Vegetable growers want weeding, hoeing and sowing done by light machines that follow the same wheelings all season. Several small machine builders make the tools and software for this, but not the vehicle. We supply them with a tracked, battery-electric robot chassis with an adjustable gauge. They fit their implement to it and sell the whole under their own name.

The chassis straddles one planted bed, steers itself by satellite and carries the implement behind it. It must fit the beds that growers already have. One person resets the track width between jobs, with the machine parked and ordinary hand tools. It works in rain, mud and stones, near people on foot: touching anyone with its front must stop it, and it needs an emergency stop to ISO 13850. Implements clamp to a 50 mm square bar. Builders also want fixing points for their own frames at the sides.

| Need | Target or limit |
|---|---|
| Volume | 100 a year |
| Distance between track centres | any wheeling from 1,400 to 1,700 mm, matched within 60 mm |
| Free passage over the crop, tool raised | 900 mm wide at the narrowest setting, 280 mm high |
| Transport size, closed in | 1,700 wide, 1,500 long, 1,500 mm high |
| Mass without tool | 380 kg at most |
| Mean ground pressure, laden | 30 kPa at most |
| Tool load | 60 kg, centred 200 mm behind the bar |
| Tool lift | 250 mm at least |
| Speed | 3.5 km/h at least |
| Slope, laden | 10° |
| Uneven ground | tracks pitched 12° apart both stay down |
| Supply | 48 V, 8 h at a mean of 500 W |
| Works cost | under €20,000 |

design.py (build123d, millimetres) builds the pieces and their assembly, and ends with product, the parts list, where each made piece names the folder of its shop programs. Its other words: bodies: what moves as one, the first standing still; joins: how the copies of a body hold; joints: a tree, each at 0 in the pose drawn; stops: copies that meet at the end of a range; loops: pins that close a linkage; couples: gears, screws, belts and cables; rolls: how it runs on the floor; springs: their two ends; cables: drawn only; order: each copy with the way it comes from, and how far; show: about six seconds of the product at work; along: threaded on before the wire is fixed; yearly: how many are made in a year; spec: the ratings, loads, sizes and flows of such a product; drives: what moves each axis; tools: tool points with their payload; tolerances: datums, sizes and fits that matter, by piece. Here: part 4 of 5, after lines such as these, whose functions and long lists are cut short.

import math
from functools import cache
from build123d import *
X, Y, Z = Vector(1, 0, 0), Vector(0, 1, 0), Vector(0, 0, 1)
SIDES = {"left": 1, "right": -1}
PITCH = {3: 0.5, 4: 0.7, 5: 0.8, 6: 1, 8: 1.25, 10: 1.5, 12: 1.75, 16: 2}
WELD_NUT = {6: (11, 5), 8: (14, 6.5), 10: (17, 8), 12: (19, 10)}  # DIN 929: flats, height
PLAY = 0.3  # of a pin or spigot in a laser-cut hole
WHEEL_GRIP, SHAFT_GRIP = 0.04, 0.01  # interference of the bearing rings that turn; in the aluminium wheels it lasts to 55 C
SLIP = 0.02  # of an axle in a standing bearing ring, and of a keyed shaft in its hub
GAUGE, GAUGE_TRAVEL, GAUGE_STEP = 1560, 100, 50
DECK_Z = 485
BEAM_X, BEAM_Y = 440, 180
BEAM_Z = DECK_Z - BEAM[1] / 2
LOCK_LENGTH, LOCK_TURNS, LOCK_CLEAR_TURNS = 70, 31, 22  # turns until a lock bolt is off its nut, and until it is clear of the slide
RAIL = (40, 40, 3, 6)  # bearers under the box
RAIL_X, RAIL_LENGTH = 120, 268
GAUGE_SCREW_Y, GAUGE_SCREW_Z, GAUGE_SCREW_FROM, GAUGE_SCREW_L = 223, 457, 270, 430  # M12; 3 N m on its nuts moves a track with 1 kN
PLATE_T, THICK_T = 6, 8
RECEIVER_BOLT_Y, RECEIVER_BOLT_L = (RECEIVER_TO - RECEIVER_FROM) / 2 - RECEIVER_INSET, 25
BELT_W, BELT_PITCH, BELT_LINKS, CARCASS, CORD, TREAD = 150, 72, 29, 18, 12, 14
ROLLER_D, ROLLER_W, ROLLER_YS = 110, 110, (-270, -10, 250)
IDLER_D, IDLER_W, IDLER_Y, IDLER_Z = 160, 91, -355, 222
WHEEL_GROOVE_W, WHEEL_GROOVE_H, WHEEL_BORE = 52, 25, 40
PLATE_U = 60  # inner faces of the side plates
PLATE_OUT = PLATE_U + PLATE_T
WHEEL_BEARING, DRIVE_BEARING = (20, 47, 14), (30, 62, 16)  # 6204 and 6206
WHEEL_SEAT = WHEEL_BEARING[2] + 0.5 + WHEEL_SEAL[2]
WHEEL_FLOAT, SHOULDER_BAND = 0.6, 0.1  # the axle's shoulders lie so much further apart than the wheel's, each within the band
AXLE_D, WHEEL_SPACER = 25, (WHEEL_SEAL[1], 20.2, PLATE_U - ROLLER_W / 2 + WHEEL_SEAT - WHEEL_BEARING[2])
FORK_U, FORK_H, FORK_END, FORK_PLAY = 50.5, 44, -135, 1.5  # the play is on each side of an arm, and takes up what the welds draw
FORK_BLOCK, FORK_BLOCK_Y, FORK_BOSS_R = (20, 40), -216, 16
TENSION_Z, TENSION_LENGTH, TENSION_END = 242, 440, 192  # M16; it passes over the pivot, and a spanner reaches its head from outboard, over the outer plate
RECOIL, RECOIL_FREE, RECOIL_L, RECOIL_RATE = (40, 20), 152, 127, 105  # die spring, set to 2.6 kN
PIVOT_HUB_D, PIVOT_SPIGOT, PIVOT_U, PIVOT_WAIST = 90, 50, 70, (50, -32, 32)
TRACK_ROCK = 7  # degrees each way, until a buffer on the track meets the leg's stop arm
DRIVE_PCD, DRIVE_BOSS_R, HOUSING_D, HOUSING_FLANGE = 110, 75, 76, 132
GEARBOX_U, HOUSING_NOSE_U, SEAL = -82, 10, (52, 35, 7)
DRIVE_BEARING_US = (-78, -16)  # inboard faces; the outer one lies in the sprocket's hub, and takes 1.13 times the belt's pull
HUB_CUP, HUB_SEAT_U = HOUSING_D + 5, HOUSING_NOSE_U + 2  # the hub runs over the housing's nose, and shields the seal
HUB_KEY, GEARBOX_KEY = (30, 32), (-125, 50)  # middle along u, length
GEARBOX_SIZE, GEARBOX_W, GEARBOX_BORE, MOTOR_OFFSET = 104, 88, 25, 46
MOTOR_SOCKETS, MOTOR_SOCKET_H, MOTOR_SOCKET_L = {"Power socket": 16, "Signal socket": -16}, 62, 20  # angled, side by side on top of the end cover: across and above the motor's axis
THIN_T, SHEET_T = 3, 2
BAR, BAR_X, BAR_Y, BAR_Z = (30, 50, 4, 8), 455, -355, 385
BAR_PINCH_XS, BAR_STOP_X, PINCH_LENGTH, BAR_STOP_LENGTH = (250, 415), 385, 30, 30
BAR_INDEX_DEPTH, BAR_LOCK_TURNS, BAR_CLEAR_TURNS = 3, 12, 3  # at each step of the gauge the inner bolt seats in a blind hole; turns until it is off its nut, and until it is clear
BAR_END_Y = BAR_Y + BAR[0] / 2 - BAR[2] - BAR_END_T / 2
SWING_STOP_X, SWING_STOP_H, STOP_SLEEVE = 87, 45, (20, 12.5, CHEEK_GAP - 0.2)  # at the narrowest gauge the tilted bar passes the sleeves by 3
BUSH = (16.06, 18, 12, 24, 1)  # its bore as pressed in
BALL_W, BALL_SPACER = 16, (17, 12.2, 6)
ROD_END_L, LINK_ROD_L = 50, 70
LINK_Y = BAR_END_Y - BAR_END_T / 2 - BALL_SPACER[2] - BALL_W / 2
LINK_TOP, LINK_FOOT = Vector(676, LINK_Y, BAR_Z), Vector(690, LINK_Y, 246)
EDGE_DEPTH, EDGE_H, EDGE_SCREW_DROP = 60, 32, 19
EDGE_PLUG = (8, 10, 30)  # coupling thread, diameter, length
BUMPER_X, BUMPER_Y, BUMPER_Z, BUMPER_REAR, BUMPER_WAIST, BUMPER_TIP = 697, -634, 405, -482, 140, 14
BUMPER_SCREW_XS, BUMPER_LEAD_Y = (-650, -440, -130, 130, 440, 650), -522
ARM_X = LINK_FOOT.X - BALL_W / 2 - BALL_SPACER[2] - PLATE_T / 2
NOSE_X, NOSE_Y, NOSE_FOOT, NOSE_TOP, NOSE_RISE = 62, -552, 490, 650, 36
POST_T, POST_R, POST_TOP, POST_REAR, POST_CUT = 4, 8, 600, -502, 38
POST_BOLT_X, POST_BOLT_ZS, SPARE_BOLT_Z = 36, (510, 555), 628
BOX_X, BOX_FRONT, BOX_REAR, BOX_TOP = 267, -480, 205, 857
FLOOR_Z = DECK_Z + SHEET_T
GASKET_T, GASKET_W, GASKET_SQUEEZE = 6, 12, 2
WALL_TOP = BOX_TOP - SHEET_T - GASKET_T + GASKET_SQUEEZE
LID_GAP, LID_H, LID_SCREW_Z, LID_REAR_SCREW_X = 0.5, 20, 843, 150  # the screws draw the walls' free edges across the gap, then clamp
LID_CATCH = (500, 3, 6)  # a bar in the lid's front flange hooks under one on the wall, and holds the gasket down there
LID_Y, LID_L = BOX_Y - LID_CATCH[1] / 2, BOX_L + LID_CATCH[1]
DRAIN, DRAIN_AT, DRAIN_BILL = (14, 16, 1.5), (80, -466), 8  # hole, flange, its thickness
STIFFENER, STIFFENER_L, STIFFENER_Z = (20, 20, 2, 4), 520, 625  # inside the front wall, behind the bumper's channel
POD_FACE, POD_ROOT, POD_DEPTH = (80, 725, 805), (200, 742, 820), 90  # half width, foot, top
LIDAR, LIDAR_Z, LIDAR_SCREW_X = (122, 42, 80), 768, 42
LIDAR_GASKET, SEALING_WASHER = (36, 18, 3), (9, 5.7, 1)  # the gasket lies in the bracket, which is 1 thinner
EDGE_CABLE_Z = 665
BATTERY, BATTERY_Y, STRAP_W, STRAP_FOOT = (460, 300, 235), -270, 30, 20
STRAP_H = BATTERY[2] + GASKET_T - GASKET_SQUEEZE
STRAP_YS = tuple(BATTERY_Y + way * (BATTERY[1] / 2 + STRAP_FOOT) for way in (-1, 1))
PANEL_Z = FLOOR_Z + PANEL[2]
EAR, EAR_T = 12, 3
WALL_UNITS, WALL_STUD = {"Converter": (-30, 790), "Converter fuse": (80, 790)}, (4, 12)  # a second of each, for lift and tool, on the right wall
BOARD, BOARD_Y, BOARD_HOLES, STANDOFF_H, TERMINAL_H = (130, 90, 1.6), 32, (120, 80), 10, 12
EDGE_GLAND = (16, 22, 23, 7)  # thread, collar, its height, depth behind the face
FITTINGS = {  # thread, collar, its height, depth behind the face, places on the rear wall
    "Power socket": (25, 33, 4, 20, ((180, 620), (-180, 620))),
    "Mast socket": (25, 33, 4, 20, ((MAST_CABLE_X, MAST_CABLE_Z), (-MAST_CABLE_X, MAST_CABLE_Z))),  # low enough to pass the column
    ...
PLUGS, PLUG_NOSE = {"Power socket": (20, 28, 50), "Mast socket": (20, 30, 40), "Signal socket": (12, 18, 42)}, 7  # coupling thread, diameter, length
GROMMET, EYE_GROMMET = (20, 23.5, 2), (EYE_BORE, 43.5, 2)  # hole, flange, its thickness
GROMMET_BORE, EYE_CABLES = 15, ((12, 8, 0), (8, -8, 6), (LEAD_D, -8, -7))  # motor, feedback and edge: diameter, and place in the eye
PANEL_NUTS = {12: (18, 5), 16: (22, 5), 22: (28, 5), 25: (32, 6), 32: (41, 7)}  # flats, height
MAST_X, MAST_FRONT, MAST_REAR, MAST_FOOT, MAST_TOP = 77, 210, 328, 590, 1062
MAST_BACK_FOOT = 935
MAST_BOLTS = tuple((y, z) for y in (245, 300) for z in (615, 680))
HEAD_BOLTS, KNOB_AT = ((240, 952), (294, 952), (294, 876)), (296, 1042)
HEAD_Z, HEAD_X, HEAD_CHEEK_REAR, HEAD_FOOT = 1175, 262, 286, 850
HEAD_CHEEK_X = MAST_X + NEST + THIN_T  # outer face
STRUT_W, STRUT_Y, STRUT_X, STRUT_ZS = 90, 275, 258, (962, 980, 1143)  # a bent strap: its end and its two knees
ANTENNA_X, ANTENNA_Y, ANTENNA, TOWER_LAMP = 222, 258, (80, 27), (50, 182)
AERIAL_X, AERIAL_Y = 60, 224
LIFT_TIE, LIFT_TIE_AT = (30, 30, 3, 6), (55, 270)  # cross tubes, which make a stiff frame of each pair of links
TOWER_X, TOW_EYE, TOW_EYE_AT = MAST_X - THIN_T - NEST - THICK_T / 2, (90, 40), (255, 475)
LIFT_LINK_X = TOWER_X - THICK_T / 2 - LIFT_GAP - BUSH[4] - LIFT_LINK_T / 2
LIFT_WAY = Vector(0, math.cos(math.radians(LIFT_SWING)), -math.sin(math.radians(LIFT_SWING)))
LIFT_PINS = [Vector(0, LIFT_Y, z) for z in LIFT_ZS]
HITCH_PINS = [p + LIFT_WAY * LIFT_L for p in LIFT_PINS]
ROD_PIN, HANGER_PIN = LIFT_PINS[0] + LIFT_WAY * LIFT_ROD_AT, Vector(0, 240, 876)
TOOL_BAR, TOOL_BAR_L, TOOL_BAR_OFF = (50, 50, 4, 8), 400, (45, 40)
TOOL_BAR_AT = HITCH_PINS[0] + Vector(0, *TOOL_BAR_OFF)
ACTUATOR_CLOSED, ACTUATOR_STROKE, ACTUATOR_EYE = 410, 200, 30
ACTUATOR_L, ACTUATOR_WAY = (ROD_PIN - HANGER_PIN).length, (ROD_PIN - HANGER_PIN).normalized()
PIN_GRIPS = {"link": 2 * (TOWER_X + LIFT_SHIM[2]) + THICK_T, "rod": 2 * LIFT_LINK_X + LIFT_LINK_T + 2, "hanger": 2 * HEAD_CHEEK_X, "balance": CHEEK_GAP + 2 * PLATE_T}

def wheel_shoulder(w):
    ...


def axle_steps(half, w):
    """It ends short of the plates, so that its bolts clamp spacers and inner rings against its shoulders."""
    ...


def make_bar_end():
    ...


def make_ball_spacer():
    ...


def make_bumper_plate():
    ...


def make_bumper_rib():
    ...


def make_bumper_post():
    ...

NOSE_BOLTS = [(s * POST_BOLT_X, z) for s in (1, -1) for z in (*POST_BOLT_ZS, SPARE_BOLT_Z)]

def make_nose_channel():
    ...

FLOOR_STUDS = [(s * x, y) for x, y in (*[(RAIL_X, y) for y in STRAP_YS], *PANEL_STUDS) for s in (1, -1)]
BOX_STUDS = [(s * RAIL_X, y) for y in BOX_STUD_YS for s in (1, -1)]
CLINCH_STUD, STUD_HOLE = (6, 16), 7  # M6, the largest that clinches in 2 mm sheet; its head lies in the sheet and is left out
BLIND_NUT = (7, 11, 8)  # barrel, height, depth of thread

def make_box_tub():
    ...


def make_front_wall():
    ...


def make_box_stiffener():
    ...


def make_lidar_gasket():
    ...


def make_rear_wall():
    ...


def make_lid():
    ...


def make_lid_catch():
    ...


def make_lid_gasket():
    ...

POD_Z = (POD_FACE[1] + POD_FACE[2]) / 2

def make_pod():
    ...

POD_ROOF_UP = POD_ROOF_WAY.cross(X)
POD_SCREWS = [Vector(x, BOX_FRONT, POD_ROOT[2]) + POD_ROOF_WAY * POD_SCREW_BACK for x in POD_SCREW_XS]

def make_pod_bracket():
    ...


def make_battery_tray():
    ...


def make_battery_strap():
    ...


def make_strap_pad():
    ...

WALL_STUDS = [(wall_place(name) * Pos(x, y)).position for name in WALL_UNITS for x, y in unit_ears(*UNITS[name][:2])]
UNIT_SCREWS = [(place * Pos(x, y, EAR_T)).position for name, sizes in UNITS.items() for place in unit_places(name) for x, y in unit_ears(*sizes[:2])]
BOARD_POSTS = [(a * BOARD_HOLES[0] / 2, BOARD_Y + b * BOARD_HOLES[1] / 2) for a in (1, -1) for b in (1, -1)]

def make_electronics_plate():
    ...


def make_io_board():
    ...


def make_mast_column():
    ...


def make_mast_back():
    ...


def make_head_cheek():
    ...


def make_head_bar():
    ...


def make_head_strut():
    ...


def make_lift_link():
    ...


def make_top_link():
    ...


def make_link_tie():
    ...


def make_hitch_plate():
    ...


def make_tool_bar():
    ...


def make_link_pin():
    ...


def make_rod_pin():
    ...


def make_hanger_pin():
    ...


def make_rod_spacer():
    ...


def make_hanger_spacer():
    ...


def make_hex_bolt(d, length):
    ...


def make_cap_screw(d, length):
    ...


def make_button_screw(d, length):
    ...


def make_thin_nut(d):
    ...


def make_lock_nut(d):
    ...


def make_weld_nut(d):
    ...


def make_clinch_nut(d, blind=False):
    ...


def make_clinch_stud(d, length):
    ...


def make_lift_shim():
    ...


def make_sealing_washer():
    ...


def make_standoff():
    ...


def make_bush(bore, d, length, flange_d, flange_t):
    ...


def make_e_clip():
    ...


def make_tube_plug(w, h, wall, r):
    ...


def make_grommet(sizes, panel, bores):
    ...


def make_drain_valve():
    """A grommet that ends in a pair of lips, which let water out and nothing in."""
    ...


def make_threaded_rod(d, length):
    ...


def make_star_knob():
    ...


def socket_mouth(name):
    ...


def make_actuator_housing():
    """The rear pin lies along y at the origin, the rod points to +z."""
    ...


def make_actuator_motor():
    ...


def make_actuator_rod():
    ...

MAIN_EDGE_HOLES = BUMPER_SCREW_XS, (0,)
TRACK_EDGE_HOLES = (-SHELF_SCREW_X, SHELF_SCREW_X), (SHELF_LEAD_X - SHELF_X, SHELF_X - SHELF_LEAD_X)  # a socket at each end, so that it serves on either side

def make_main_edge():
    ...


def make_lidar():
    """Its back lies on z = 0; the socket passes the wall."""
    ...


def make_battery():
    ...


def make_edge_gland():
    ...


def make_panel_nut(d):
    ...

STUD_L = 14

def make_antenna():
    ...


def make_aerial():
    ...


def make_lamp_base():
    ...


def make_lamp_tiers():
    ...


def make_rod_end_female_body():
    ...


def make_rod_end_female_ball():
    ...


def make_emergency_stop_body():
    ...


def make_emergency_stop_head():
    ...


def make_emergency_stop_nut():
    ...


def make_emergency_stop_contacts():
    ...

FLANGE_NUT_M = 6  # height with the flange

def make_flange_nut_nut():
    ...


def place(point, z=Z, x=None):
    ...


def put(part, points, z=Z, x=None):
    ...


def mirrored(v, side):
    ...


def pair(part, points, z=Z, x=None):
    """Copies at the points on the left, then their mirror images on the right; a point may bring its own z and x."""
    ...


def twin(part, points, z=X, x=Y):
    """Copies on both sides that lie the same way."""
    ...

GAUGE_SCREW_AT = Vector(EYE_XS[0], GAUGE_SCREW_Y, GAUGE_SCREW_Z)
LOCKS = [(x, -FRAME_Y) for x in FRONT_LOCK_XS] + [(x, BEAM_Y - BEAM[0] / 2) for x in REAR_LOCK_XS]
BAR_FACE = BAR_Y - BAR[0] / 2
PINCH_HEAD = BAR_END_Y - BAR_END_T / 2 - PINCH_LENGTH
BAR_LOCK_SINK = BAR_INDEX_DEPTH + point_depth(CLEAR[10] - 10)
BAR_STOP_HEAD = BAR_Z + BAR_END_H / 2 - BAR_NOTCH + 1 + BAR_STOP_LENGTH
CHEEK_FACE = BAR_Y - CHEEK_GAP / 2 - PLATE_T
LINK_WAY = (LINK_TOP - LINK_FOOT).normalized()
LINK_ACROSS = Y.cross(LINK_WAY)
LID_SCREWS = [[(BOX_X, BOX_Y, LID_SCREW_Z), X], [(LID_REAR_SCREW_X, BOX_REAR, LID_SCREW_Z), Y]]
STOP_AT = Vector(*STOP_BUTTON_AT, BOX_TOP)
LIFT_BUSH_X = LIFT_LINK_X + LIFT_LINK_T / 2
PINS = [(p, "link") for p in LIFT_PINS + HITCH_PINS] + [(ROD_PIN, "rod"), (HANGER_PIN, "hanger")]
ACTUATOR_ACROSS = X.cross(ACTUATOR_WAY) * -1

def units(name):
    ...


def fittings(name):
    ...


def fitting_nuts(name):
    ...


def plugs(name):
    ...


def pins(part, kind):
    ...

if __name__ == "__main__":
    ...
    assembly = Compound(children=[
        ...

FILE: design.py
        *pair(make_lock_nut(12), [(SWING_STOP_X, 2 * BAR_Y - CHEEK_FACE, BAR_Z + SWING_STOP_H)], Y),  # Stop nut
        *pair(make_weld_nut(10), [*[(x, BAR_FACE, BAR_Z) for x in BAR_PINCH_XS], [(BAR_STOP_X, BAR_Y, BAR_Z + BAR[1] / 2), Z, None]], -Y),  # Bar weld nut
        *pair(make_hex_bolt(10, PINCH_LENGTH), [(x, PINCH_HEAD + sink, BAR_Z) for x, sink in zip(BAR_PINCH_XS, (BAR_LOCK_SINK, 0))], -Y),  # Pinch bolt
        *pair(make_thin_nut(10), [(x, BAR_FACE - WELD_NUT[10][1], BAR_Z) for x in BAR_PINCH_XS], -Y),  # Pinch jam nut
        *pair(make_hex_bolt(10, BAR_STOP_LENGTH), [(BAR_STOP_X, BAR_Y, BAR_STOP_HEAD)]),  # Bar stop bolt
        *pair(make_thin_nut(10), [(BAR_STOP_X, BAR_Y, BAR_Z + BAR[1] / 2 + WELD_NUT[10][1])]),  # Bar stop nut
        *[place((0, BAR_END_Y, BAR_Z), -Y * s, X * s) * make_bar_end() for s in SIDES.values()],  # Bar end
        *pair(make_rod_end_female_body(), [[LINK_TOP, LINK_WAY, LINK_ACROSS], [LINK_FOOT, -LINK_WAY, Y]]),  # Rod end
        *pair(make_rod_end_female_ball(), [[LINK_TOP, Z, X], [LINK_FOOT, Z, Y]]),  # Rod end ball
        *pair(make_threaded_rod(12, LINK_ROD_L), [(LINK_TOP + LINK_FOOT + LINK_WAY * LINK_ROD_L) / 2], LINK_WAY, Y),  # Link rod
        *pair(make_thin_nut(12), [[LINK_TOP - LINK_WAY * ROD_END_L, -LINK_WAY, Y], [LINK_FOOT + LINK_WAY * ROD_END_L, LINK_WAY, Y]]),  # Link nut
        *pair(make_ball_spacer(), [[LINK_TOP + Y * BALL_W / 2, Y, X], [LINK_FOOT - X * BALL_W / 2, -X, Y]]),  # Ball spacer
        *pair(make_hex_bolt(12, 40), [LINK_TOP - Y * BALL_W / 2], -Y),  # Upper ball bolt, thread lock
        *pair(make_hex_bolt(12, 45), [(ARM_X - PLATE_T / 2, LINK_Y, LINK_FOOT.Z)], -X),  # Lower ball bolt
        *pair(make_lock_nut(12), [LINK_FOOT + X * BALL_W / 2], X),  # Ball nut

        Location() * make_box_tub(),  # Box tub-1
        place((0, BOX_FRONT + SHEET_T, 0), -Y) * make_front_wall(),  # Front wall-1
        place((0, BOX_REAR, 0), -Y) * make_rear_wall(),  # Rear wall-1
        Location() * make_nose_channel(),  # Nose channel-1
        *put(make_weld_nut(6), [(x, NOSE_Y + POST_T, z) for x, z in NOSE_BOLTS], Y),  # Nose weld nut
        Location((0, BOX_FRONT + SHEET_T + STIFFENER[0] / 2, STIFFENER_Z)) * make_box_stiffener(),  # Box stiffener-1
        *put(make_clinch_stud(*CLINCH_STUD), [(x, y, DECK_Z) for x, y in FLOOR_STUDS]),  # Floor stud
        *put(make_clinch_stud(*CLINCH_STUD), [(x, y, FLOOR_Z) for x, y in BOX_STUDS], -Z),  # Box stud
        *put(make_clinch_stud(*WALL_STUD), [p - X * SHEET_T for p in WALL_STUDS], X),  # Wall stud
        *put(make_lock_nut(4), [p + X * EAR_T for p in WALL_STUDS], X),  # Wall nut
        *pair(make_drain_valve(), [(*DRAIN_AT, FLOOR_Z)]),  # Drain valve
        *put(make_flange_nut_nut(), [(x, y, DECK_Z - RAIL[2]) for x, y in BOX_STUDS], -Z),  # Box nut
        *pair(make_clinch_nut(5, True), [[Vector(p) - way * SHEET_T, -way, None] for p, way in LID_SCREWS]),  # Blind nut
        place((0, LID_Y, BOX_TOP - SHEET_T), -Z, -X) * make_lid(),  # Lid-1
        *put(make_lid_catch(), [(0, BOX_FRONT - LID_CATCH[1] / 2 - k * LID_GAP, WALL_TOP - (k + 0.5) * LID_CATCH[2]) for k in (0, 1)]),  # Lid catch
        Location((0, LID_Y, BOX_TOP - SHEET_T - GASKET_T)) * make_lid_gasket(),  # Lid gasket-1
        *pair(make_button_screw(5, 10), [[Vector(p) + way * (SHEET_T + LID_GAP), way, None] for p, way in LID_SCREWS]),  # Lid screw, nylon patch
        Location(STOP_AT) * make_emergency_stop_body(),  # Emergency stop button-1
        Location(STOP_AT) * make_emergency_stop_head(),  # Emergency stop head-1
        Location(STOP_AT) * make_emergency_stop_contacts(),  # Emergency stop contacts-1
        Location(STOP_AT) * make_emergency_stop_nut(),  # Emergency stop nut-1
        place((0, BOX_FRONT - POD_DEPTH + SHEET_T, POD_Z), Y, -X) * make_pod(),  # Pod-1
        place((0, BOX_FRONT - SHEET_T, 0), -Y) * make_pod_bracket(),  # Pod bracket-1
        *put(make_clinch_nut(4), [p - POD_ROOF_UP * 2 * SHEET_T for p in POD_SCREWS], -POD_ROOF_UP),  # Clinch nut
        *put(make_button_screw(4, 8), POD_SCREWS, POD_ROOF_UP),  # Pod screw, thread lock
        place((0, BOX_FRONT - SHEET_T, LIDAR_Z), -Y) * make_lidar(),  # Lidar-1
        place((0, BOX_FRONT, LIDAR_Z), -Y) * make_lidar_gasket(),  # Lidar gasket-1
        *pair(make_sealing_washer(), [(LIDAR_SCREW_X, BOX_FRONT + SHEET_T, LIDAR_Z)], Y),  # Sealing washer
        *pair(make_cap_screw(5, 12), [(LIDAR_SCREW_X, BOX_FRONT + SHEET_T + SEALING_WASHER[2], LIDAR_Z)], Y),  # Lidar screw, thread lock
        place((0, BOX_FRONT, EDGE_CABLE_Z), -Y) * make_edge_gland(),  # Edge gland-1
        place((0, BOX_FRONT + SHEET_T, EDGE_CABLE_Z), Y) * make_panel_nut(16),  # Edge gland nut-1
        Location() * make_bumper_post(),  # Bumper post-1
        place((0, BUMPER_Y, BUMPER_Z - THIN_T), -Z, -X) * make_bumper_plate(),  # Bumper plate-1
        *[place((0, NOSE_Y - POST_T / 2, BUMPER_Z - THIN_T), -Y * s, X * s) * make_bumper_rib() for s in SIDES.values()],  # Bumper rib
        Location((0, BUMPER_LEAD_Y, BUMPER_Z)) * make_grommet(GROMMET, THIN_T, [(GROMMET_BORE, 0, 0)]),  # Bumper grommet-1
        Location((0, BUMPER_Y, BUMPER_Z)) * make_main_edge(),  # Main safety edge-1
        *put(make_cap_screw(5, 10), [(x, BUMPER_Y + THIN_T, BUMPER_Z - EDGE_SCREW_DROP) for x in BUMPER_SCREW_XS], Y),  # Main edge screw, thread lock
        *pair(make_button_screw(6, 16), [(POST_BOLT_X, NOSE_Y - POST_T, z) for z in POST_BOLT_ZS], -Y),  # Post screw, thread lock
        *pair(make_button_screw(6, 12), [(POST_BOLT_X, NOSE_Y, SPARE_BOLT_Z)], -Y),  # Upper post screw, thread lock

        Location((0, BATTERY_Y, FLOOR_Z)) * make_battery_tray(),  # Battery tray-1
        Location((0, BATTERY_Y, FLOOR_Z + SHEET_T)) * make_battery(),  # Battery-1
        *twin(make_battery_strap(), [(RAIL_X, BATTERY_Y, FLOOR_Z + SHEET_T)], Z, X),  # Battery strap
        *twin(make_strap_pad(), [(RAIL_X, BATTERY_Y, FLOOR_Z + SHEET_T + STRAP_H - GASKET_T)], Z, X),  # Strap pad
        Location((0, 0, FLOOR_Z)) * make_electronics_plate(),  # Electronics plate-1
        *put(make_flange_nut_nut(), [(x, y, FLOOR_Z + 2 * SHEET_T if y in STRAP_YS else PANEL_Z) for x, y in FLOOR_STUDS]),  # Floor nut
        *units("Motor driver"),  # Motor driver
        *units("Contactor"),  # Contactor
        *units("Main fuse"),  # Main fuse
        *units("Converter fuse"),  # Converter fuse
        *units("Charge fuse"),  # Charge fuse
        *units("Logic fuses"),  # Logic fuses
        *units("Precharge resistor"),  # Precharge resistor
        *units("Brake chopper"),  # Brake chopper
        *units("Safety relay"),  # Safety relay
        *units("Converter"),  # Converter
        *units("Computer"),  # Computer
        *units("Satellite receiver"),  # Satellite receiver
        *units("Radio receiver"),  # Radio receiver
        *put(make_cap_screw(4, 8), UNIT_SCREWS),  # Unit screw, nylon patch
        *put(make_standoff(), [(x, y, PANEL_Z) for x, y in BOARD_POSTS]),  # Standoff
        Location((0, BOARD_Y, PANEL_Z + STANDOFF_H)) * make_io_board(),  # IO board-1
        *put(make_button_screw(3, 6), [(x, y, PANEL_Z + STANDOFF_H + BOARD[2]) for x, y in BOARD_POSTS]),  # Board screw
        *fittings("Power socket"),  # Power socket
        *fitting_nuts("Power socket"),  # Power socket nut
        *plugs("Power socket"),  # Power plug
        *fittings("Mast socket"),  # Mast socket
        *fitting_nuts("Mast socket"),  # Mast socket nut
        *plugs("Mast socket"),  # Mast plug
        *fittings("Signal socket"),  # Signal socket
        *fitting_nuts("Signal socket"),  # Signal socket nut
        *plugs("Signal socket"),  # Signal plug
        *fittings("Isolator"),  # Isolator
        *fitting_nuts("Isolator"),  # Isolator nut
        *fittings("Charge socket"),  # Charge socket
        *fitting_nuts("Charge socket"),  # Charge socket nut
        *fittings("Tool socket"),  # Tool socket
        *fitting_nuts("Tool socket"),  # Tool socket nut
        *fittings("Reset button"),  # Reset button
        *fitting_nuts("Reset button"),  # Reset button nut
        *fittings("Vent"),  # Vent
        *fitting_nuts("Vent"),  # Vent nut

        Location() * make_mast_column(),  # Mast column-1
        place((0, MAST_REAR, (MAST_TOP + MAST_BACK_FOOT) / 2), -Y) * make_mast_back(),  # Mast back-1
        *pair(make_weld_nut(6), [(MAST_X - THIN_T, y, z) for y, z in (*HEAD_BOLTS, KNOB_AT)], -X),  # Mast weld nut
        *pair(make_hex_bolt(8, 12), [(MAST_X, y, z) for y, z in MAST_BOLTS], X),  # Mast bolt, thread lock
        *twin(make_head_cheek(), [(HEAD_CHEEK_X - THIN_T / 2, 0, 0)]),  # Head cheek
        place((0, 0, HEAD_Z - THIN_T), -Z, -X) * make_head_bar(),  # Head bar-1
        *pair(make_head_strut(), [(0, STRUT_Y, 0)], Z, X),  # Head strut
        *pair(make_hex_bolt(6, 12), [(HEAD_CHEEK_X, y, z) for y, z in HEAD_BOLTS], X),  # Head bolt, thread lock
        *pair(make_star_knob(), [(HEAD_CHEEK_X, *KNOB_AT)], X),  # Star knob
        *pair(make_antenna(), [(ANTENNA_X, ANTENNA_Y, HEAD_Z)]),  # Satellite antenna
        *pair(make_panel_nut(16), [(ANTENNA_X, ANTENNA_Y, HEAD_Z - THIN_T)], -Z),  # Antenna nut
        *pair(make_aerial(), [(AERIAL_X, AERIAL_Y, HEAD_Z)]),  # Radio aerial
        *pair(make_thin_nut(6), [(AERIAL_X, AERIAL_Y, HEAD_Z - THIN_T)], -Z),  # Aerial nut
        Location((0, ANTENNA_Y, HEAD_Z)) * make_lamp_base(),  # Signal tower base-1
        Location((0, ANTENNA_Y, HEAD_Z)) * make_lamp_tiers(),  # Signal tower tiers-1
        place((0, ANTENNA_Y, HEAD_Z - THIN_T), -Z) * make_panel_nut(22),  # Signal tower nut-1

        *twin(make_lift_link(), [LIFT_PINS[0] + X * LIFT_LINK_X], X, LIFT_WAY),  # Lift link
        *twin(make_top_link(), [LIFT_PINS[1] + X * LIFT_LINK_X], X, LIFT_WAY),  # Top link
        *put(make_link_tie(), [p + LIFT_WAY * along for p in LIFT_PINS for along in LIFT_TIE_AT], X, LIFT_WAY),  # Link tie
        *pair(make_bush(*BUSH), [p + X * LIFT_BUSH_X for ends in zip(LIFT_PINS, HITCH_PINS) for p in ends], X),  # Lift bush
        *pair(make_lift_shim(), [[p + X * TOWER_X + way * THICK_T / 2, way, None] for way in (-X, X) for p in LIFT_PINS + HITCH_PINS]),  # Lift shim
        *twin(make_hitch_plate(), [HITCH_PINS[0] + X * TOWER_X]),  # Hitch plate
        Location(TOOL_BAR_AT) * make_tool_bar(),  # Tool bar-1
        *pair(make_tube_plug(*TOOL_BAR), [TOOL_BAR_AT + X * TOOL_BAR_L / 2], X),  # Tool bar plug
        *pins(make_link_pin(), "link"),  # Link pin
        *pins(make_rod_pin(), "rod"),  # Rod pin
        *pins(make_hanger_pin(), "hanger"),  # Hanger pin
        *pair(make_e_clip(), [p + X * (PIN_GRIPS[kind] / 2 + PLAY) for p, kind in PINS], X, -Y),  # Pin clip
        *pair(make_rod_spacer(), [ROD_PIN + X * (ACTUATOR_EYE / 2 + 0.2)], X),  # Rod spacer
        *pair(make_hanger_spacer(), [HANGER_PIN + X * (ACTUATOR_EYE / 2 + 0.3)], X),  # Hanger spacer
        place(HANGER_PIN, ACTUATOR_WAY, ACTUATOR_ACROSS) * make_actuator_housing(),  # Actuator housing-1
        place(HANGER_PIN, ACTUATOR_WAY, ACTUATOR_ACROSS) * make_actuator_motor(),  # Actuator motor-1
        place(ROD_PIN, ACTUATOR_WAY, ACTUATOR_ACROSS) * make_actuator_rod(),  # Actuator rod-1
    ])


# ================================================================ the product
BLUE, CREAM, WHITE, ZINC = "#232b3b paint", "#e2e0d3 paint", "#eceeec paint", "zinc steel"
S235, S355, DC01, ALLOY, ALUMINIUM = "mild steel S235", "structural steel S355", "steel DC01", "alloy steel 42CrMo4", "aluminium 6061-T6"
GEAR_MOTOR = "brushless gear motor 48 V 1000 W 3000 rpm, right-angle planetary gearbox 30:1, spring brake 24 V 2.5 N m with latching hand release, encoder 1024 lines, IP65"
ACTUATOR = f"electric linear actuator 24 V, 2500 N, 15 mm/s, stroke {ACTUATOR_STROKE}, end switches and potentiometer, IP66"
STOP_BUTTON = "emergency stop button 22 mm, 30 mm head, twist release, 2 NC"
SIGNAL_TOWER = "signal tower 50 mm, LED, 24 V 5 W, four tiers with buzzer"
ROD_END = "female rod end M12, right-hand, bore 12, 19 kN"


def made(material, finish, *names):
    return {name: {"folder": name.lower().replace(" ", "_"), "material": material, "finish": finish} for name in names}


def standard(size, *names, finish=ZINC):
    return {name: {"bought": size, "finish": finish} for name in names}


def bought(name, material, finish, grams, *threads, **more):
    return {"bought": name, "material": material, "finish": finish, "grams": grams, **({"threads": list(threads)} if threads else {}), **more}


def thread(d, start, end, male=False, pitch=None):
    return {"male": male, "d": d, "pitch": pitch or PITCH.get(d, 1.5), "from": list(start), "to": list(end)}


def panel_part(piece, nut, name, d, deep, finish, grams, material="PA6"):
    return {piece: bought(name, material, finish, grams, thread(d, (0, 0, 0), (0, 0, -min(deep, STUD_L)), True, 1.5)),
            nut: bought(name, material, "black plastic", 4, thread(d, (0, 0, 0), (0, 0, PANEL_NUTS[d][1]), False, 1.5))}


def fitting(piece, name, finish, grams):
    return panel_part(piece, piece + " nut", name, FITTINGS[piece][0], FITTINGS[piece][3], finish, grams)


def plug(name, d, grams):
    return bought(name, "PA6", "black plastic", grams, thread(d, (0, 0, 0), (0, 0, -PLUG_NOSE), True, 1))


def connector(kind, name, socket_grams, plug_grams):
    socket = f"{kind} socket"
    pieces, d, high = fitting(socket, f"panel socket, {name}", "black plastic", socket_grams), PLUGS[socket][0], FITTINGS[socket][2]
    pieces[socket]["threads"].append(thread(d, (0, 0, high), (0, 0, high - PLUG_NOSE - 2), False, 1))
    return {**pieces, f"{kind} plug": plug(f"keyed cable plug with cord grip, {name}", d, plug_grams)}


def edge_threads(screw_xs, socket_xs):
    return [thread(d, (x, 0, -EDGE_SCREW_DROP), (x, -10, -EDGE_SCREW_DROP), False, pitch) for d, pitch, xs in ((5, PITCH[5], screw_xs), (EDGE_PLUG[0], 1, socket_xs)) for x in xs]


def weld_nut(d, finish=BLUE):
    return bought(f"weld nut DIN 929 M{d}", S235, finish, round(0.01 * d ** 3, 1), thread(d, (0, 0, 0), (0, 0, WELD_NUT[d][1])))


PIECES = {
    **made(S355, BLUE, "Front beam", "Rear beam", "End tie", "Box bearer", "Nose rail", "Balance cheek", "Tower plate", "Cable eye", "Slide eye", "Slide tube", "Side member", "Crush tube", "Tube cap", "Leg plate", "Leg", "Leg gusset", "Leg sleeve", "Stop arm",
           "Outrigger flange", "Outrigger arm", "Outrigger plate", "Receiver", "Inner plate", "Drive doubler", "Drive web", "Outer plate", "Fork arm", "Fork block", "Idler scraper", "Fork rail", "Bulkhead", "Bearing housing",
           "Bumper arm", "Link guide", "Arm rib", "Arm spacer", "Balance tube", "Balance boss", "Bar end", "Lift link", "Top link", "Link tie", "Hitch plate", "Tool bar"),
    **made("wear steel 450 HB", BLUE, "Sprocket"),
    **made(S235, BLUE, "Motor guard", "Left shelf", "Right shelf", "Bumper post", "Bumper plate", "Bumper rib"),
    **made(S235, WHITE, "Mast column", "Mast back", "Head cheek", "Head bar", "Head strut"),
    **made(S235, CREAM, "Nose channel", "Box stiffener", "Lid catch"),
    **made(DC01, CREAM, "Box tub", "Front wall", "Rear wall", "Pod bracket", "Lid"),
    **made(DC01, WHITE, "Pod"),
    **made(DC01, ZINC, "Battery tray", "Battery strap"),
    **made(S355, ZINC, "Hub washer", "Pivot washer", "Stop sleeve", "Ball spacer", "Bearing spacer", "Outer spacer", "Recoil stop"),
    **made("stainless steel 304", "stainless steel", "Wheel spacer"),
    **made(S235, ZINC, "Rod spacer", "Hanger spacer"),
    **made("acetal (POM)", "black plastic", "Belt skid"),
    **made("steel C45", ZINC, "Roller axle", "Idler axle", "Sprocket hub", "Balance pin", "Link pin"),
    **made(ALLOY, ZINC, "Pivot pin", "Drive shaft", "Rod pin", "Hanger pin"),
    **made(ALUMINIUM, "aluminium", "Road roller", "Pivot hub", "Electronics plate"),
    **made(ALUMINIUM, "black anodised aluminium", "Idler"),
    **made("foam", "black foam", "Lid gasket", "Lidar gasket", "Strap pad"),
    **made("FR4", "green", "IO board"),
    **standard(f"ISO4017 M12x{LOCK_LENGTH}", "Gauge lock bolt"),
    **standard("ISO4017 M16x40", "Pivot bolt, thread lock"),
    **standard(f"ROD M16x{TENSION_LENGTH}", "Tension screw, nylon patch"),
    **standard("ISO4017 M12x70", "Stop bolt"),
    **standard("ISO4017 M12x45", "Lower ball bolt"),
    **standard("ISO4017 M12x40", "Upper ball bolt, thread lock"),
    **standard("ISO4017 M10x70", "Outrigger bolt"),
    **standard("ISO4017 M10x25", "Axle bolt, thread lock", "Shaft bolt, thread lock", "Arm bolt, thread lock", "Housing bolt, thread lock"),
    **standard(f"ISO4017 M10x{PINCH_LENGTH}", "Pinch bolt"),
    **standard(f"ISO4017 M10x{BAR_STOP_LENGTH}", "Bar stop bolt"),
    **standard(f"ISO4017 M10x{RECEIVER_BOLT_L}", "Receiver bolt", finish="blackened steel"),
    **standard("ISO4017 M8x25", "Sprocket bolt, thread lock"),
    **standard("ISO4017 M8x20", "Pivot hub bolt, thread lock"),
    **standard("ISO4017 M8x12", "Mast bolt, thread lock"),
    **standard("ISO4017 M6x12", "Head bolt, thread lock"),
    **standard("ISO4017 M6x10", "Guard bolt, thread lock"),
    **standard("ISO4762 M8x100", "Gearbox bolt, thread lock"),
    **standard("ISO4762 M8x16", "Gauge stop screw, thread lock", finish="blackened steel"),
    **standard("ISO4762 M8x8", "Fork screw, thread lock", finish="blackened steel"),
    **standard("ISO4762 M5x12", "Lidar screw, thread lock"),
    **standard("ISO4762 M5x10", "Track edge screw, thread lock", "Main edge screw, thread lock"),
    **standard("ISO4762 M4x8", "Unit screw, nylon patch"),
    **standard("ISO7380 M6x20", "Skid screw, thread lock", finish="blackened steel"),
    **standard("ISO7380 M6x16", "Post screw, thread lock"),
    **standard("ISO7380 M6x12", "Upper post screw, thread lock"),
    **standard("ISO7380 M5x10", "Lid screw, nylon patch"),
    **standard("ISO7380 M5x6", "Clip screw, thread lock"),
    **standard("ISO7380 M4x8", "Pod screw, thread lock"),
    **standard("ISO7380 M3x6", "Board screw"),
    **standard("ISO7040 M12", "Stop nut", "Ball nut"),
    **standard("ISO7040 M10", "Outrigger nut"),
    **standard("ISO10511 M4", "Wall nut"),
    **standard("ISO4035 M16", "Thrust nut", "Head nut, thread lock"),
    **standard("ISO4035 M12", "Link nut", "Gauge jam nut", "Gauge screw nut, thread lock"),
    **standard("ISO7089 M12", "Gauge screw washer"),
    **standard("ISO4035 M10", "Bar stop nut", "Pinch jam nut"),
    **standard("ISO4035 M6", "Aerial nut"),
    **standard("CLINCH M4", "Clinch nut"),
    **standard("DIN6799 12", "Balance clip", "Pin clip"),
    **standard(f"ROD M12x{LINK_ROD_L}", "Link rod"),
    **standard(f"ROD M12x{GAUGE_SCREW_L}", "Gauge screw"),
    "Wheel bearing inner": bought("ball bearing 6204-2RS C4, 20 x 47 x 14", "bearing steel", "steel", 35),
    "Wheel bearing outer": bought("ball bearing 6204-2RS C4, 20 x 47 x 14", "bearing steel", "steel", 75),
    "Drive bearing inner": bought("ball bearing 6206-2RS C3, 30 x 62 x 16", "bearing steel", "steel", 65),
    "Drive bearing outer": bought("ball bearing 6206-2RS C3, 30 x 62 x 16", "bearing steel", "steel", 135),
    "Gauge weld nut": weld_nut(12),
    "Slide weld nut": weld_nut(12),
    "Receiver weld nut": weld_nut(10),
    "Bar weld nut": weld_nut(10),
    "Gauge stop weld nut": weld_nut(8),
    "Nose weld nut": weld_nut(6, CREAM),
    "Mast weld nut": weld_nut(6, WHITE),
    **standard(f"STUD M6x{CLINCH_STUD[1]}", "Floor stud", "Box stud"),
    **standard(f"STUD M4x{WALL_STUD[1]}", "Wall stud"),
    "Lift shim": bought("shim ring 17 x 24 x 2, steel, DIN 988", "stainless steel", "stainless steel", 3.5),
    "Spring seat": bought("thick washer DIN 7349 M16, 17 x 40 x 6", "steel", ZINC, 48),
    "Recoil spring": bought(f"compression die spring ISO 10243 heavy, 40 x 20, free length {RECOIL_FREE}, {RECOIL_RATE} N/mm, ends ground", "spring steel", "red paint", 570),
    "Buffer": bought("polyurethane buffer sleeve 25 x 40 x 38, 90 Shore A", "polyurethane rubber", "black rubber", 35),
    **{name: bought("serrated flange nut M6, class 8, zinc plated, DIN 6923", "steel, class 8", ZINC, 3.5, thread(6, (0, 0, 0), (0, 0, FLANGE_NUT_M))) for name in ("Floor nut", "Box nut")},
    "Blind nut": bought("self-clinching nut M5 with a closed end", "steel", ZINC, 2.5, thread(5, (0, 0, -0.9), (0, 0, BLIND_NUT[2]))),
    "Sealing washer": bought("sealing washer M5, steel ring with a nitrile lip, 5.7 x 9 x 1", "steel", ZINC, 0.3),
    "Pivot bush": bought("flanged plain bush 35 x 39 x 26, flange 47, plastic", "filled pa6 with solid lubricant", "dark grey plastic", 10),
    "Balance bush": bought("flanged plain bush 16 x 18 x 12, flange 24, plastic", "filled pa6 with solid lubricant", "dark grey plastic", 1.2),
    "Lift bush": bought("flanged plain bush 16 x 18 x 12, flange 24, plastic", "filled pa6 with solid lubricant", "dark grey plastic", 1.2),
    "Shaft circlip": bought("shaft circlip DIN 471 30 x 1.5, groove 28.6 x 1.6", "spring steel", "blackened steel", 3, flexible=True),
    "Shaft seal": bought("rotary shaft seal 35 x 52 x 7, type AS, nbr", "rubber", "black rubber", 18),
    "Wheel seal": bought("rotary shaft seal 28 x 47 x 7, type AS, nbr", "rubber", "black rubber", 16),
    "Hub key": bought("parallel key DIN6885 A 8 x 7 x 32, steel C45", "steel C45", "steel", 13),
    "Gearbox key": bought("parallel key DIN6885 A 8 x 7 x 50, steel C45", "steel C45", "steel", 21),
    "Rail plug": bought("tube end plug for tube 40 x 40 x 3", "polyethylene", "black plastic", 9),
    "Tool bar plug": bought("tube end plug for tube 50 x 50 x 4", "polyethylene", "black plastic", 14),
    "Bumper grommet": bought("rubber grommet for a 20 mm hole, 20 x 15, 3 mm panel", "rubber", "black rubber", 2, flexible=True),
    "Skid sleeve": bought("split compression limiter for M6, for a 9 mm hole, 15 long", "spring steel", ZINC, 3),
    "Drain valve": bought("duckbill drain grommet for a 14 mm hole, 2 mm panel", "rubber EPDM", "light grey rubber", 1, flexible=True),
    "Eye grommet": bought("slit rubber grommet for a 40 mm hole, gripping cables of 12, 8 and 5, 6 mm panel", "rubber", "black rubber", 15, flexible=True),
    "Lead clip": bought("nylon clip for a 5 mm cable, M5 screw", "pa6", "black plastic", 0.5),
    "Standoff": bought("male-female hexagon standoff M3 x 10 + 5, brass", "brass", "brass", 2, thread(3, (0, 0, 0), (0, 0, -5), True), thread(3, (0, 0, STANDOFF_H), (0, 0, STANDOFF_H - 7))),
    "Star knob": bought("star knob 32, M6x12 stud, DIN 6336", "pa6, glass-filled", "black plastic", 15, thread(6, (0, 0, 0), (0, 0, -12), True)),
    "Rod end": bought(ROD_END, ZINC, ZINC, 81, thread(12, (0, 0, -ROD_END_L), (0, 0, 22 - ROD_END_L))),
    "Rod end ball": bought(ROD_END, "bearing steel", "chrome", 26),
    "Track belt": bought(f"rubber track belt {BELT_W} x {BELT_PITCH} x {BELT_LINKS}, with steel inserts and cord", "rubber NR", "#1b1d22 rubber", 12500),
    "Gearbox case": bought(GEAR_MOTOR, "aluminium", "dark grey paint", 2900),
    "Gearbox output": bought(GEAR_MOTOR, "steel", "steel", 1100),
    "Motor stator": bought(GEAR_MOTOR, "steel and copper in aluminium", "black paint", 2500),
    "Motor rotor": bought(GEAR_MOTOR, "steel and magnets", "steel", 1300),
    "Motor brake": bought(GEAR_MOTOR, "steel", ZINC, 700),
    "Motor encoder": bought(GEAR_MOTOR, "plastic", "black plastic", 50),
    "Motor end cover": bought(GEAR_MOTOR, "aluminium", "black paint", 350, *[thread(PLUGS[name][0], socket_mouth(name), socket_mouth(name) + X * (PLUG_NOSE + 2), False, 1) for name in MOTOR_SOCKETS]),
    "Actuator housing": bought(ACTUATOR, "aluminium", "aluminium", 1700),
    "Actuator motor": bought(ACTUATOR, "steel", "black paint", 900),
    "Actuator rod": bought(ACTUATOR, "stainless steel", "chrome", 900),
    "Main safety edge": bought("pressure-sensitive safety edge 60 x 32 x 1394 on its rail, 8.2 kOhm, M8 socket", "rubber EPDM", "#303848 rubber", 1700, *edge_threads(*MAIN_EDGE_HOLES)),
    "Track safety edge": bought("pressure-sensitive safety edge 60 x 32 x 234 on its rail, 8.2 kOhm, M8 sockets", "rubber EPDM", "#303848 rubber", 300, *edge_threads(*TRACK_EDGE_HOLES)),
    "Edge plug": plug("keyed cable plug M8, 3 pins, 60 V 3 A, IP67", EDGE_PLUG[0], 8),
    "Lidar": bought("solid-state lidar 24 V 10 W with two safe field outputs, Ethernet, IP67", "aluminium", "black plastic", 600, *[thread(5, (s * LIDAR_SCREW_X, 0, 0), (s * LIDAR_SCREW_X, 0, 11)) for s in (1, -1)]),
    "Battery": bought("lithium iron phosphate battery 51.2 V 100 Ah with protection board (BMS) and thermistors", "cells in a steel case", "dark blue paint", 44000),
    "Motor driver": bought("brushless servo driver 48 V, 30 A rated, 60 A peak, with two-channel safe torque off, separately fed brake output, encoder input and repeater, CAN", "aluminium", "black anodised aluminium", 850),
    "Contactor": bought("contactor 48 V 150 A, coil 24 V with suppressor, mirror contact", "pa6", "black plastic", 400),
    "Main fuse": bought("fuse 100 A 58 V in its holder", "pa6", "red plastic", 110),
    "Converter fuse": bought("fuse 15 A 58 V in its holder", "pa6", "black plastic", 40),
    "Charge fuse": bought("fuse 30 A 58 V in its holder", "pa6", "black plastic", 40),
    "Logic fuses": bought("two fuses 4 A 32 V in their holder", "pa6", "black plastic", 30),
    "Precharge resistor": bought("resistor 47 Ohm 50 W in an aluminium case", "aluminium", "aluminium", 35),
    "Brake chopper": bought("brake chopper 48 V with its resistor, on at 60 V, 2 kW for 1 s", "aluminium", "black anodised aluminium", 320),
    "Safety relay": bought("two-channel programmable safety relay 24 V with safety edge inputs, speed monitor for two axes and manual reset", "pa6", "yellow plastic", 380),
    "Converter": bought("DC-DC converter 48 V to 24 V, 15 A 360 W", "aluminium", "aluminium", 500),
    "Computer": bought("fanless computer 24 V 25 W with CAN, Ethernet and modem", "aluminium", "dark grey paint", 1100),
    "Satellite receiver": bought("dual-antenna RTK receiver with inertial unit, 5 V 2 W, USB", "aluminium", "blue paint", 130),
    "Radio receiver": bought("remote control receiver with safe stop contacts, 24 V 2 W", "abs", "grey plastic", 90),
    "Emergency stop button": bought(STOP_BUTTON, "pa6", "yellow plastic", 14, thread(22, (0, 0, -13), (0, 0, -0.5), True)),
    "Emergency stop nut": bought(STOP_BUTTON, "pa6", "grey plastic", 4, thread(22, (0, 0, -8), (0, 0, -2))),
    "Emergency stop head": bought(STOP_BUTTON, "pa6", "red plastic", 9),
    "Emergency stop contacts": bought(STOP_BUTTON, "pa6", "grey plastic", 28),

    **panel_part("Signal tower base", "Signal tower nut", SIGNAL_TOWER, 22, STUD_L, "light grey plastic", 90),
    "Signal tower tiers": bought(SIGNAL_TOWER, "polycarbonate", "#c3d6ec plastic", 260),
    **panel_part("Satellite antenna", "Antenna nut", "multi-band GNSS antenna 80 mm, through-hole mount, IP67", 16, STUD_L, "black plastic", 180, "ASA"),
    "Radio aerial": bought("stub aerial, bulkhead mount", "ASA", "black plastic", 10, thread(6, (0, 0, 0), (0, 0, -STUD_L), True)),
    **connector("Power", "M25, 3 poles of 60 A and 2 of 5 A, IP67", 45, 70),
    **connector("Mast", "M25, 2 coaxial contacts and 6 poles of 10 A, IP67", 40, 60),
    **connector("Signal", "M12, 12 poles, 30 V 1.5 A, shielded, IP67", 15, 25),
    **panel_part("Edge gland", "Edge gland nut", "nylon gland M16 for cable of 4.5 to 10 mm, with sealing ring, IP68", EDGE_GLAND[0], EDGE_GLAND[3], "black plastic", 8),
    **fitting("Isolator", "battery isolator switch 48 V 150 A, panel mount, IP67", "red plastic", 190),
    **fitting("Charge socket", "charge socket 58 V 30 A with interlock contact and cap, IP67", "black plastic", 60),
    **fitting("Tool socket", "tool socket 24 V 3 A with cap, IP67", "blue plastic", 35),
    **fitting("Reset button", "push button 22 mm, 1 NO, IP67", "blue plastic", 30),
    **fitting("Vent", "pressure equalising vent M12 x 1.5, IP68", "black plastic", 3),
}
PIECES["Fork block"]["threads"] = [thread(16, *[(0, TENSION_Z - IDLER_Z, way * FORK_BLOCK[0] / 2) for way in (-1, 1)])]


def fits(face, *features):
    """A turned piece's datum face and its close fits, each a point, a band and a roughness; the first fit is its second datum."""
    return {"general": "ISO 2768-mK", "datums": [face, features[0][0]], "features": [{"at": at, "size": size, "ra": ra} for at, size, ra in features]}


def with_shoulders(tolerances, r, z):
    """Both shoulders are held, so that the bearings' balls are never clamped."""
    return {**tolerances, "features": tolerances["features"] + [{"at": [r, 0, way * z], "place": SHOULDER_BAND} for way in (1, -1)]}


def wheel_fits(d, w):
    seats = fits([d / 2 - 5, 0, w / 2], *[([0, 0, way * (w - WHEEL_SEAT) / 2], "JS6", 1.6) for way in (1, -1)])
    return with_shoulders(seats, (WHEEL_BORE + WHEEL_BEARING[1]) / 4, wheel_shoulder(w))


def axle_fits(half, w):
    _, (journal, _), (_, shoulder), _ = axle_steps(half, w)
    r = (journal + AXLE_D) / 4
    return with_shoulders(fits([r, 0, shoulder], *[([journal / 2, 0, way * (shoulder + WHEEL_BEARING[2] / 2)], "h6", 0.8) for way in (1, -1)]), r, shoulder)


SEAL_U = HOUSING_NOSE_U - SEAL[2] / 2
TOLERANCES = {
    "Road roller": wheel_fits(ROLLER_D, ROLLER_W),
    "Idler": wheel_fits(IDLER_D, IDLER_W),
    "Roller axle": axle_fits(PLATE_U, ROLLER_W),
    "Idler axle": axle_fits(FORK_U, IDLER_W),
    "Bearing housing": fits([HOUSING_FLANGE / 2 - 5, 0, -PLATE_OUT], ([0, 0, DRIVE_BEARING_US[1]], "H7", 1.6), ([0, 0, SEAL_U], "H8", 1.6)),
    "Drive shaft": fits([SEAL[1] / 2 - 1, 0, HUB_SEAT_U], ([(DRIVE_BEARING[0] + SHAFT_GRIP) / 2, 0, DRIVE_BEARING_US[1]], "js6", 0.8), ([SEAL[1] / 2, 0, SEAL_U], "h9", 0.8),
                        ([(SLIP - GEARBOX_BORE) / 2, 0, GEARBOX_KEY[0]], "h6", 1.6), ([(SLIP - DRIVE_BEARING[0]) / 2, 0, HUB_KEY[0]], "h6", 1.6)),
    "Sprocket hub": fits([HUB_CUP / 2 - 5, 0, HUB_SEAT_U], ([-DRIVE_BEARING[0] / 2, 0, HUB_KEY[0]], "H7", 1.6)),
    "Pivot hub": fits([PIVOT_HUB_D / 2 - 3, 0, -PLATE_U], ([0, 0, 0], "H7", 1.6)),
}

BODIES, JOINS, JOINTS, STOPS, LOOPS, COUPLES, DRIVES, SPRINGS = {"frame": []}, [], [], [], [], [], [], []


def names(piece, *numbers):
    return [f"{piece}-{n}" for n in numbers or (1,)]


def copies_on(side):
    """own("Leg") is this side's copy; own("Fork arm", 2) are its two."""
    def own(piece, count=0):
        first = (count or 1) * (side < 0) + 1
        return names(piece, *range(first, first + count)) if count else f"{piece}-{first}"
    return own


def join(how, first, *others):
    JOINS.extend([first, other, how] for other in others)


def joint(name, kind, on, moves, at, axis, **more):
    JOINTS.append({"name": name, "type": kind, "on": on, "moves": moves, "at": list(at), "axis": list(axis), **more})


def step(copies, way=None, travel=60):
    return {"put": [copies] if isinstance(copies, str) else copies, **({"from": list(way), "travel": travel} if way else {})}


def group(name, way, travel, *steps):
    return [{"group": name, "steps": list(steps)}, step("@" + name, way, travel)]


BAR_SWING = round(TRACK_ROCK * -LINK_Y / LINK_TOP.X, 1)  # the tracks reach their buffers
BODIES["balance bar"] = ["Balance tube-1", "Balance boss-1", *names("Balance bush", 1, 2), *names("Bar weld nut", *range(1, 7)), *names("Pinch bolt", 2, 4), *names("Pinch jam nut", 2, 4), *names("Bar stop bolt", 1, 2), *names("Bar stop nut", 1, 2)]
joint("balance", "hinge", "frame", "balance bar", (0, BAR_Y, BAR_Z), Y, range=[-BAR_SWING, BAR_SWING], holds_by="load")
STOPS += [{"joint": "balance", "at": s * BAR_SWING, "between": [copies_on(s)("Buffer", 2)[0], copies_on(s)("Stop arm")]} for s in SIDES.values()]
join("weld", "Balance tube-1", "Balance boss-1", *names("Bar weld nut", *range(1, 7)))
join("press", "Balance boss-1", *names("Balance bush", 1, 2))


def unlocked(name):
    return {**{f"{name} lock {k}": 360 * LOCK_CLEAR_TURNS for k in (1, 2, 3, 4)}, f"{name} bar lock": 360 * BAR_CLEAR_TURNS}


def gauge_setting(name):
    """The gauge is set with the beams on four axle stands, and that side's lock bolts drawn back. The gauge screw moves the side frame, whose link draws the bar end along, and each locks at its index holes."""
    # The bar's outer pinch bolt is slackened too, and each jam nut first; these turns, the jack and the stands are left out
    return {"range": [-GAUGE_TRAVEL, GAUGE_TRAVEL], "after": unlocked(name)}


def side_frame(name, s):
    """Joins and joints of one gauge slide; returns the steps that fit it."""
    own, out, body = copies_on(s), X * s, f"{name} side frame"
    slides, caps, arms, locks = own("Slide tube", 2), own("Tube cap", 3), own("Outrigger arm", 2), own("Gauge lock bolt", 4)
    washers, bolts = own("Pivot washer", 2), own("Pivot bolt, thread lock", 2)
    BODIES[body] = [*slides, *caps, *arms, *washers, *bolts, own("Eye grommet", 2)[1], *own("Crush tube", 3), *own("Leg gusset", 2), *own("Receiver weld nut", 2), *own("Receiver bolt", 2), *own("Outrigger bolt", 3), *own("Outrigger nut", 3),
                    *map(own, ("Side member", "Leg plate", "Leg", "Leg sleeve", "Stop arm", "Slide eye", "Slide weld nut", "Pivot pin", "Outrigger flange", "Outrigger plate", "Receiver"))]
    for k, (lock, nut, (x, y)) in enumerate(zip(locks, own("Gauge jam nut", 4), LOCKS), 1):
        BODIES[f"{name} lock {k}"] = [lock, nut]
        joint(f"{name} lock {k}", "screw", "frame", f"{name} lock {k}", (s * x, y, BEAM_Z), -Y, pitch=PITCH[12], range=[0, 360 * LOCK_TURNS], comes_out=True)
    joint(f"{name} gauge", "slide", "frame", body, (s * BEAM_X, -BEAM_Y, BEAM_Z), out, **gauge_setting(name), holds_by=[locks[0], slides[0]])
    STOPS.extend({"joint": f"{name} gauge", "at": end, "between": [own("Gauge stop screw, thread lock"), slides[0]]} for end in (-GAUGE_TRAVEL, GAUGE_TRAVEL))
    screw_washers, screw_nuts = own("Gauge screw washer", 2), own("Gauge screw nut, thread lock", 4)
    BODIES[f"{name} gauge screw"] = [own("Gauge screw"), *screw_washers, *screw_nuts]
    joint(f"{name} gauge screw", "hinge", "frame", f"{name} gauge screw", mirrored(GAUGE_SCREW_AT, s), out)
    # The spanner turns the screw and the screw moves the slide; the turns are reckoned from the slide's travel
    COUPLES.append({"follows": f"{name} gauge screw", "drive": f"{name} gauge", "ratio": -360 / PITCH[12], "between": [own("Gauge screw"), own("Slide weld nut")]})
    join("weld", own("Side member"), *own("Crush tube", 3), *slides, *caps[:2], own("Leg plate"), *own("Leg gusset", 2))
    join("weld", own("Leg"), own("Leg plate"), caps[2], own("Leg sleeve"), own("Stop arm"), *own("Leg gusset", 2))
    join("weld", own("Slide eye"), slides[1], own("Slide weld nut"))
    join("weld", own("Outrigger flange"), *arms)
    join("weld", own("Outrigger plate"), *arms)
    join("weld", own("Receiver"), *arms, own("Outrigger plate"), *own("Receiver weld nut", 2))
    return [
        *group(f"{name} gauge screw", out, 60, step(own("Gauge screw")), step(screw_nuts[3], -out), step(screw_nuts[1], -out), step(screw_washers[1], -out)),
        step(screw_washers[0], -out, 30), step(screw_nuts[0], -out, 30), step(screw_nuts[2], -out, 30),
        *group(body, out, 400, step(own("Side member")), step(own("Crush tube", 3), out), step(slides, -out), step(caps[0], -Y), step(caps[1], Y), step(own("Leg plate"), -Z), step(own("Leg"), -Z), step(own("Leg gusset", 2), -out),
               step(own("Leg sleeve"), out), step(own("Stop arm"), out), step(caps[2], -Z), step(own("Slide eye"), Y), step(own("Slide weld nut"), -out)),
        step(own("Gauge stop screw, thread lock"), Y, 20), *[part for k, (lock, nut) in enumerate(zip(locks, own("Gauge jam nut", 4)), 1) for part in group(f"{name} lock {k}", -Y, 60, step(lock), step(nut, Y))],
        *group(f"{name} outrigger", out, 60, step(own("Outrigger flange")), step(arms, out), step(own("Outrigger plate"), out), step(own("Receiver"), Z), step(own("Receiver weld nut", 2), Z), step(own("Receiver bolt", 2), Z)),
        step(own("Outrigger bolt", 3), -out, 80), step(own("Outrigger nut", 3), out, 20),
        step(own("Pivot pin"), out, 70), step(washers[0], -out), step(bolts[0], -out),
    ]
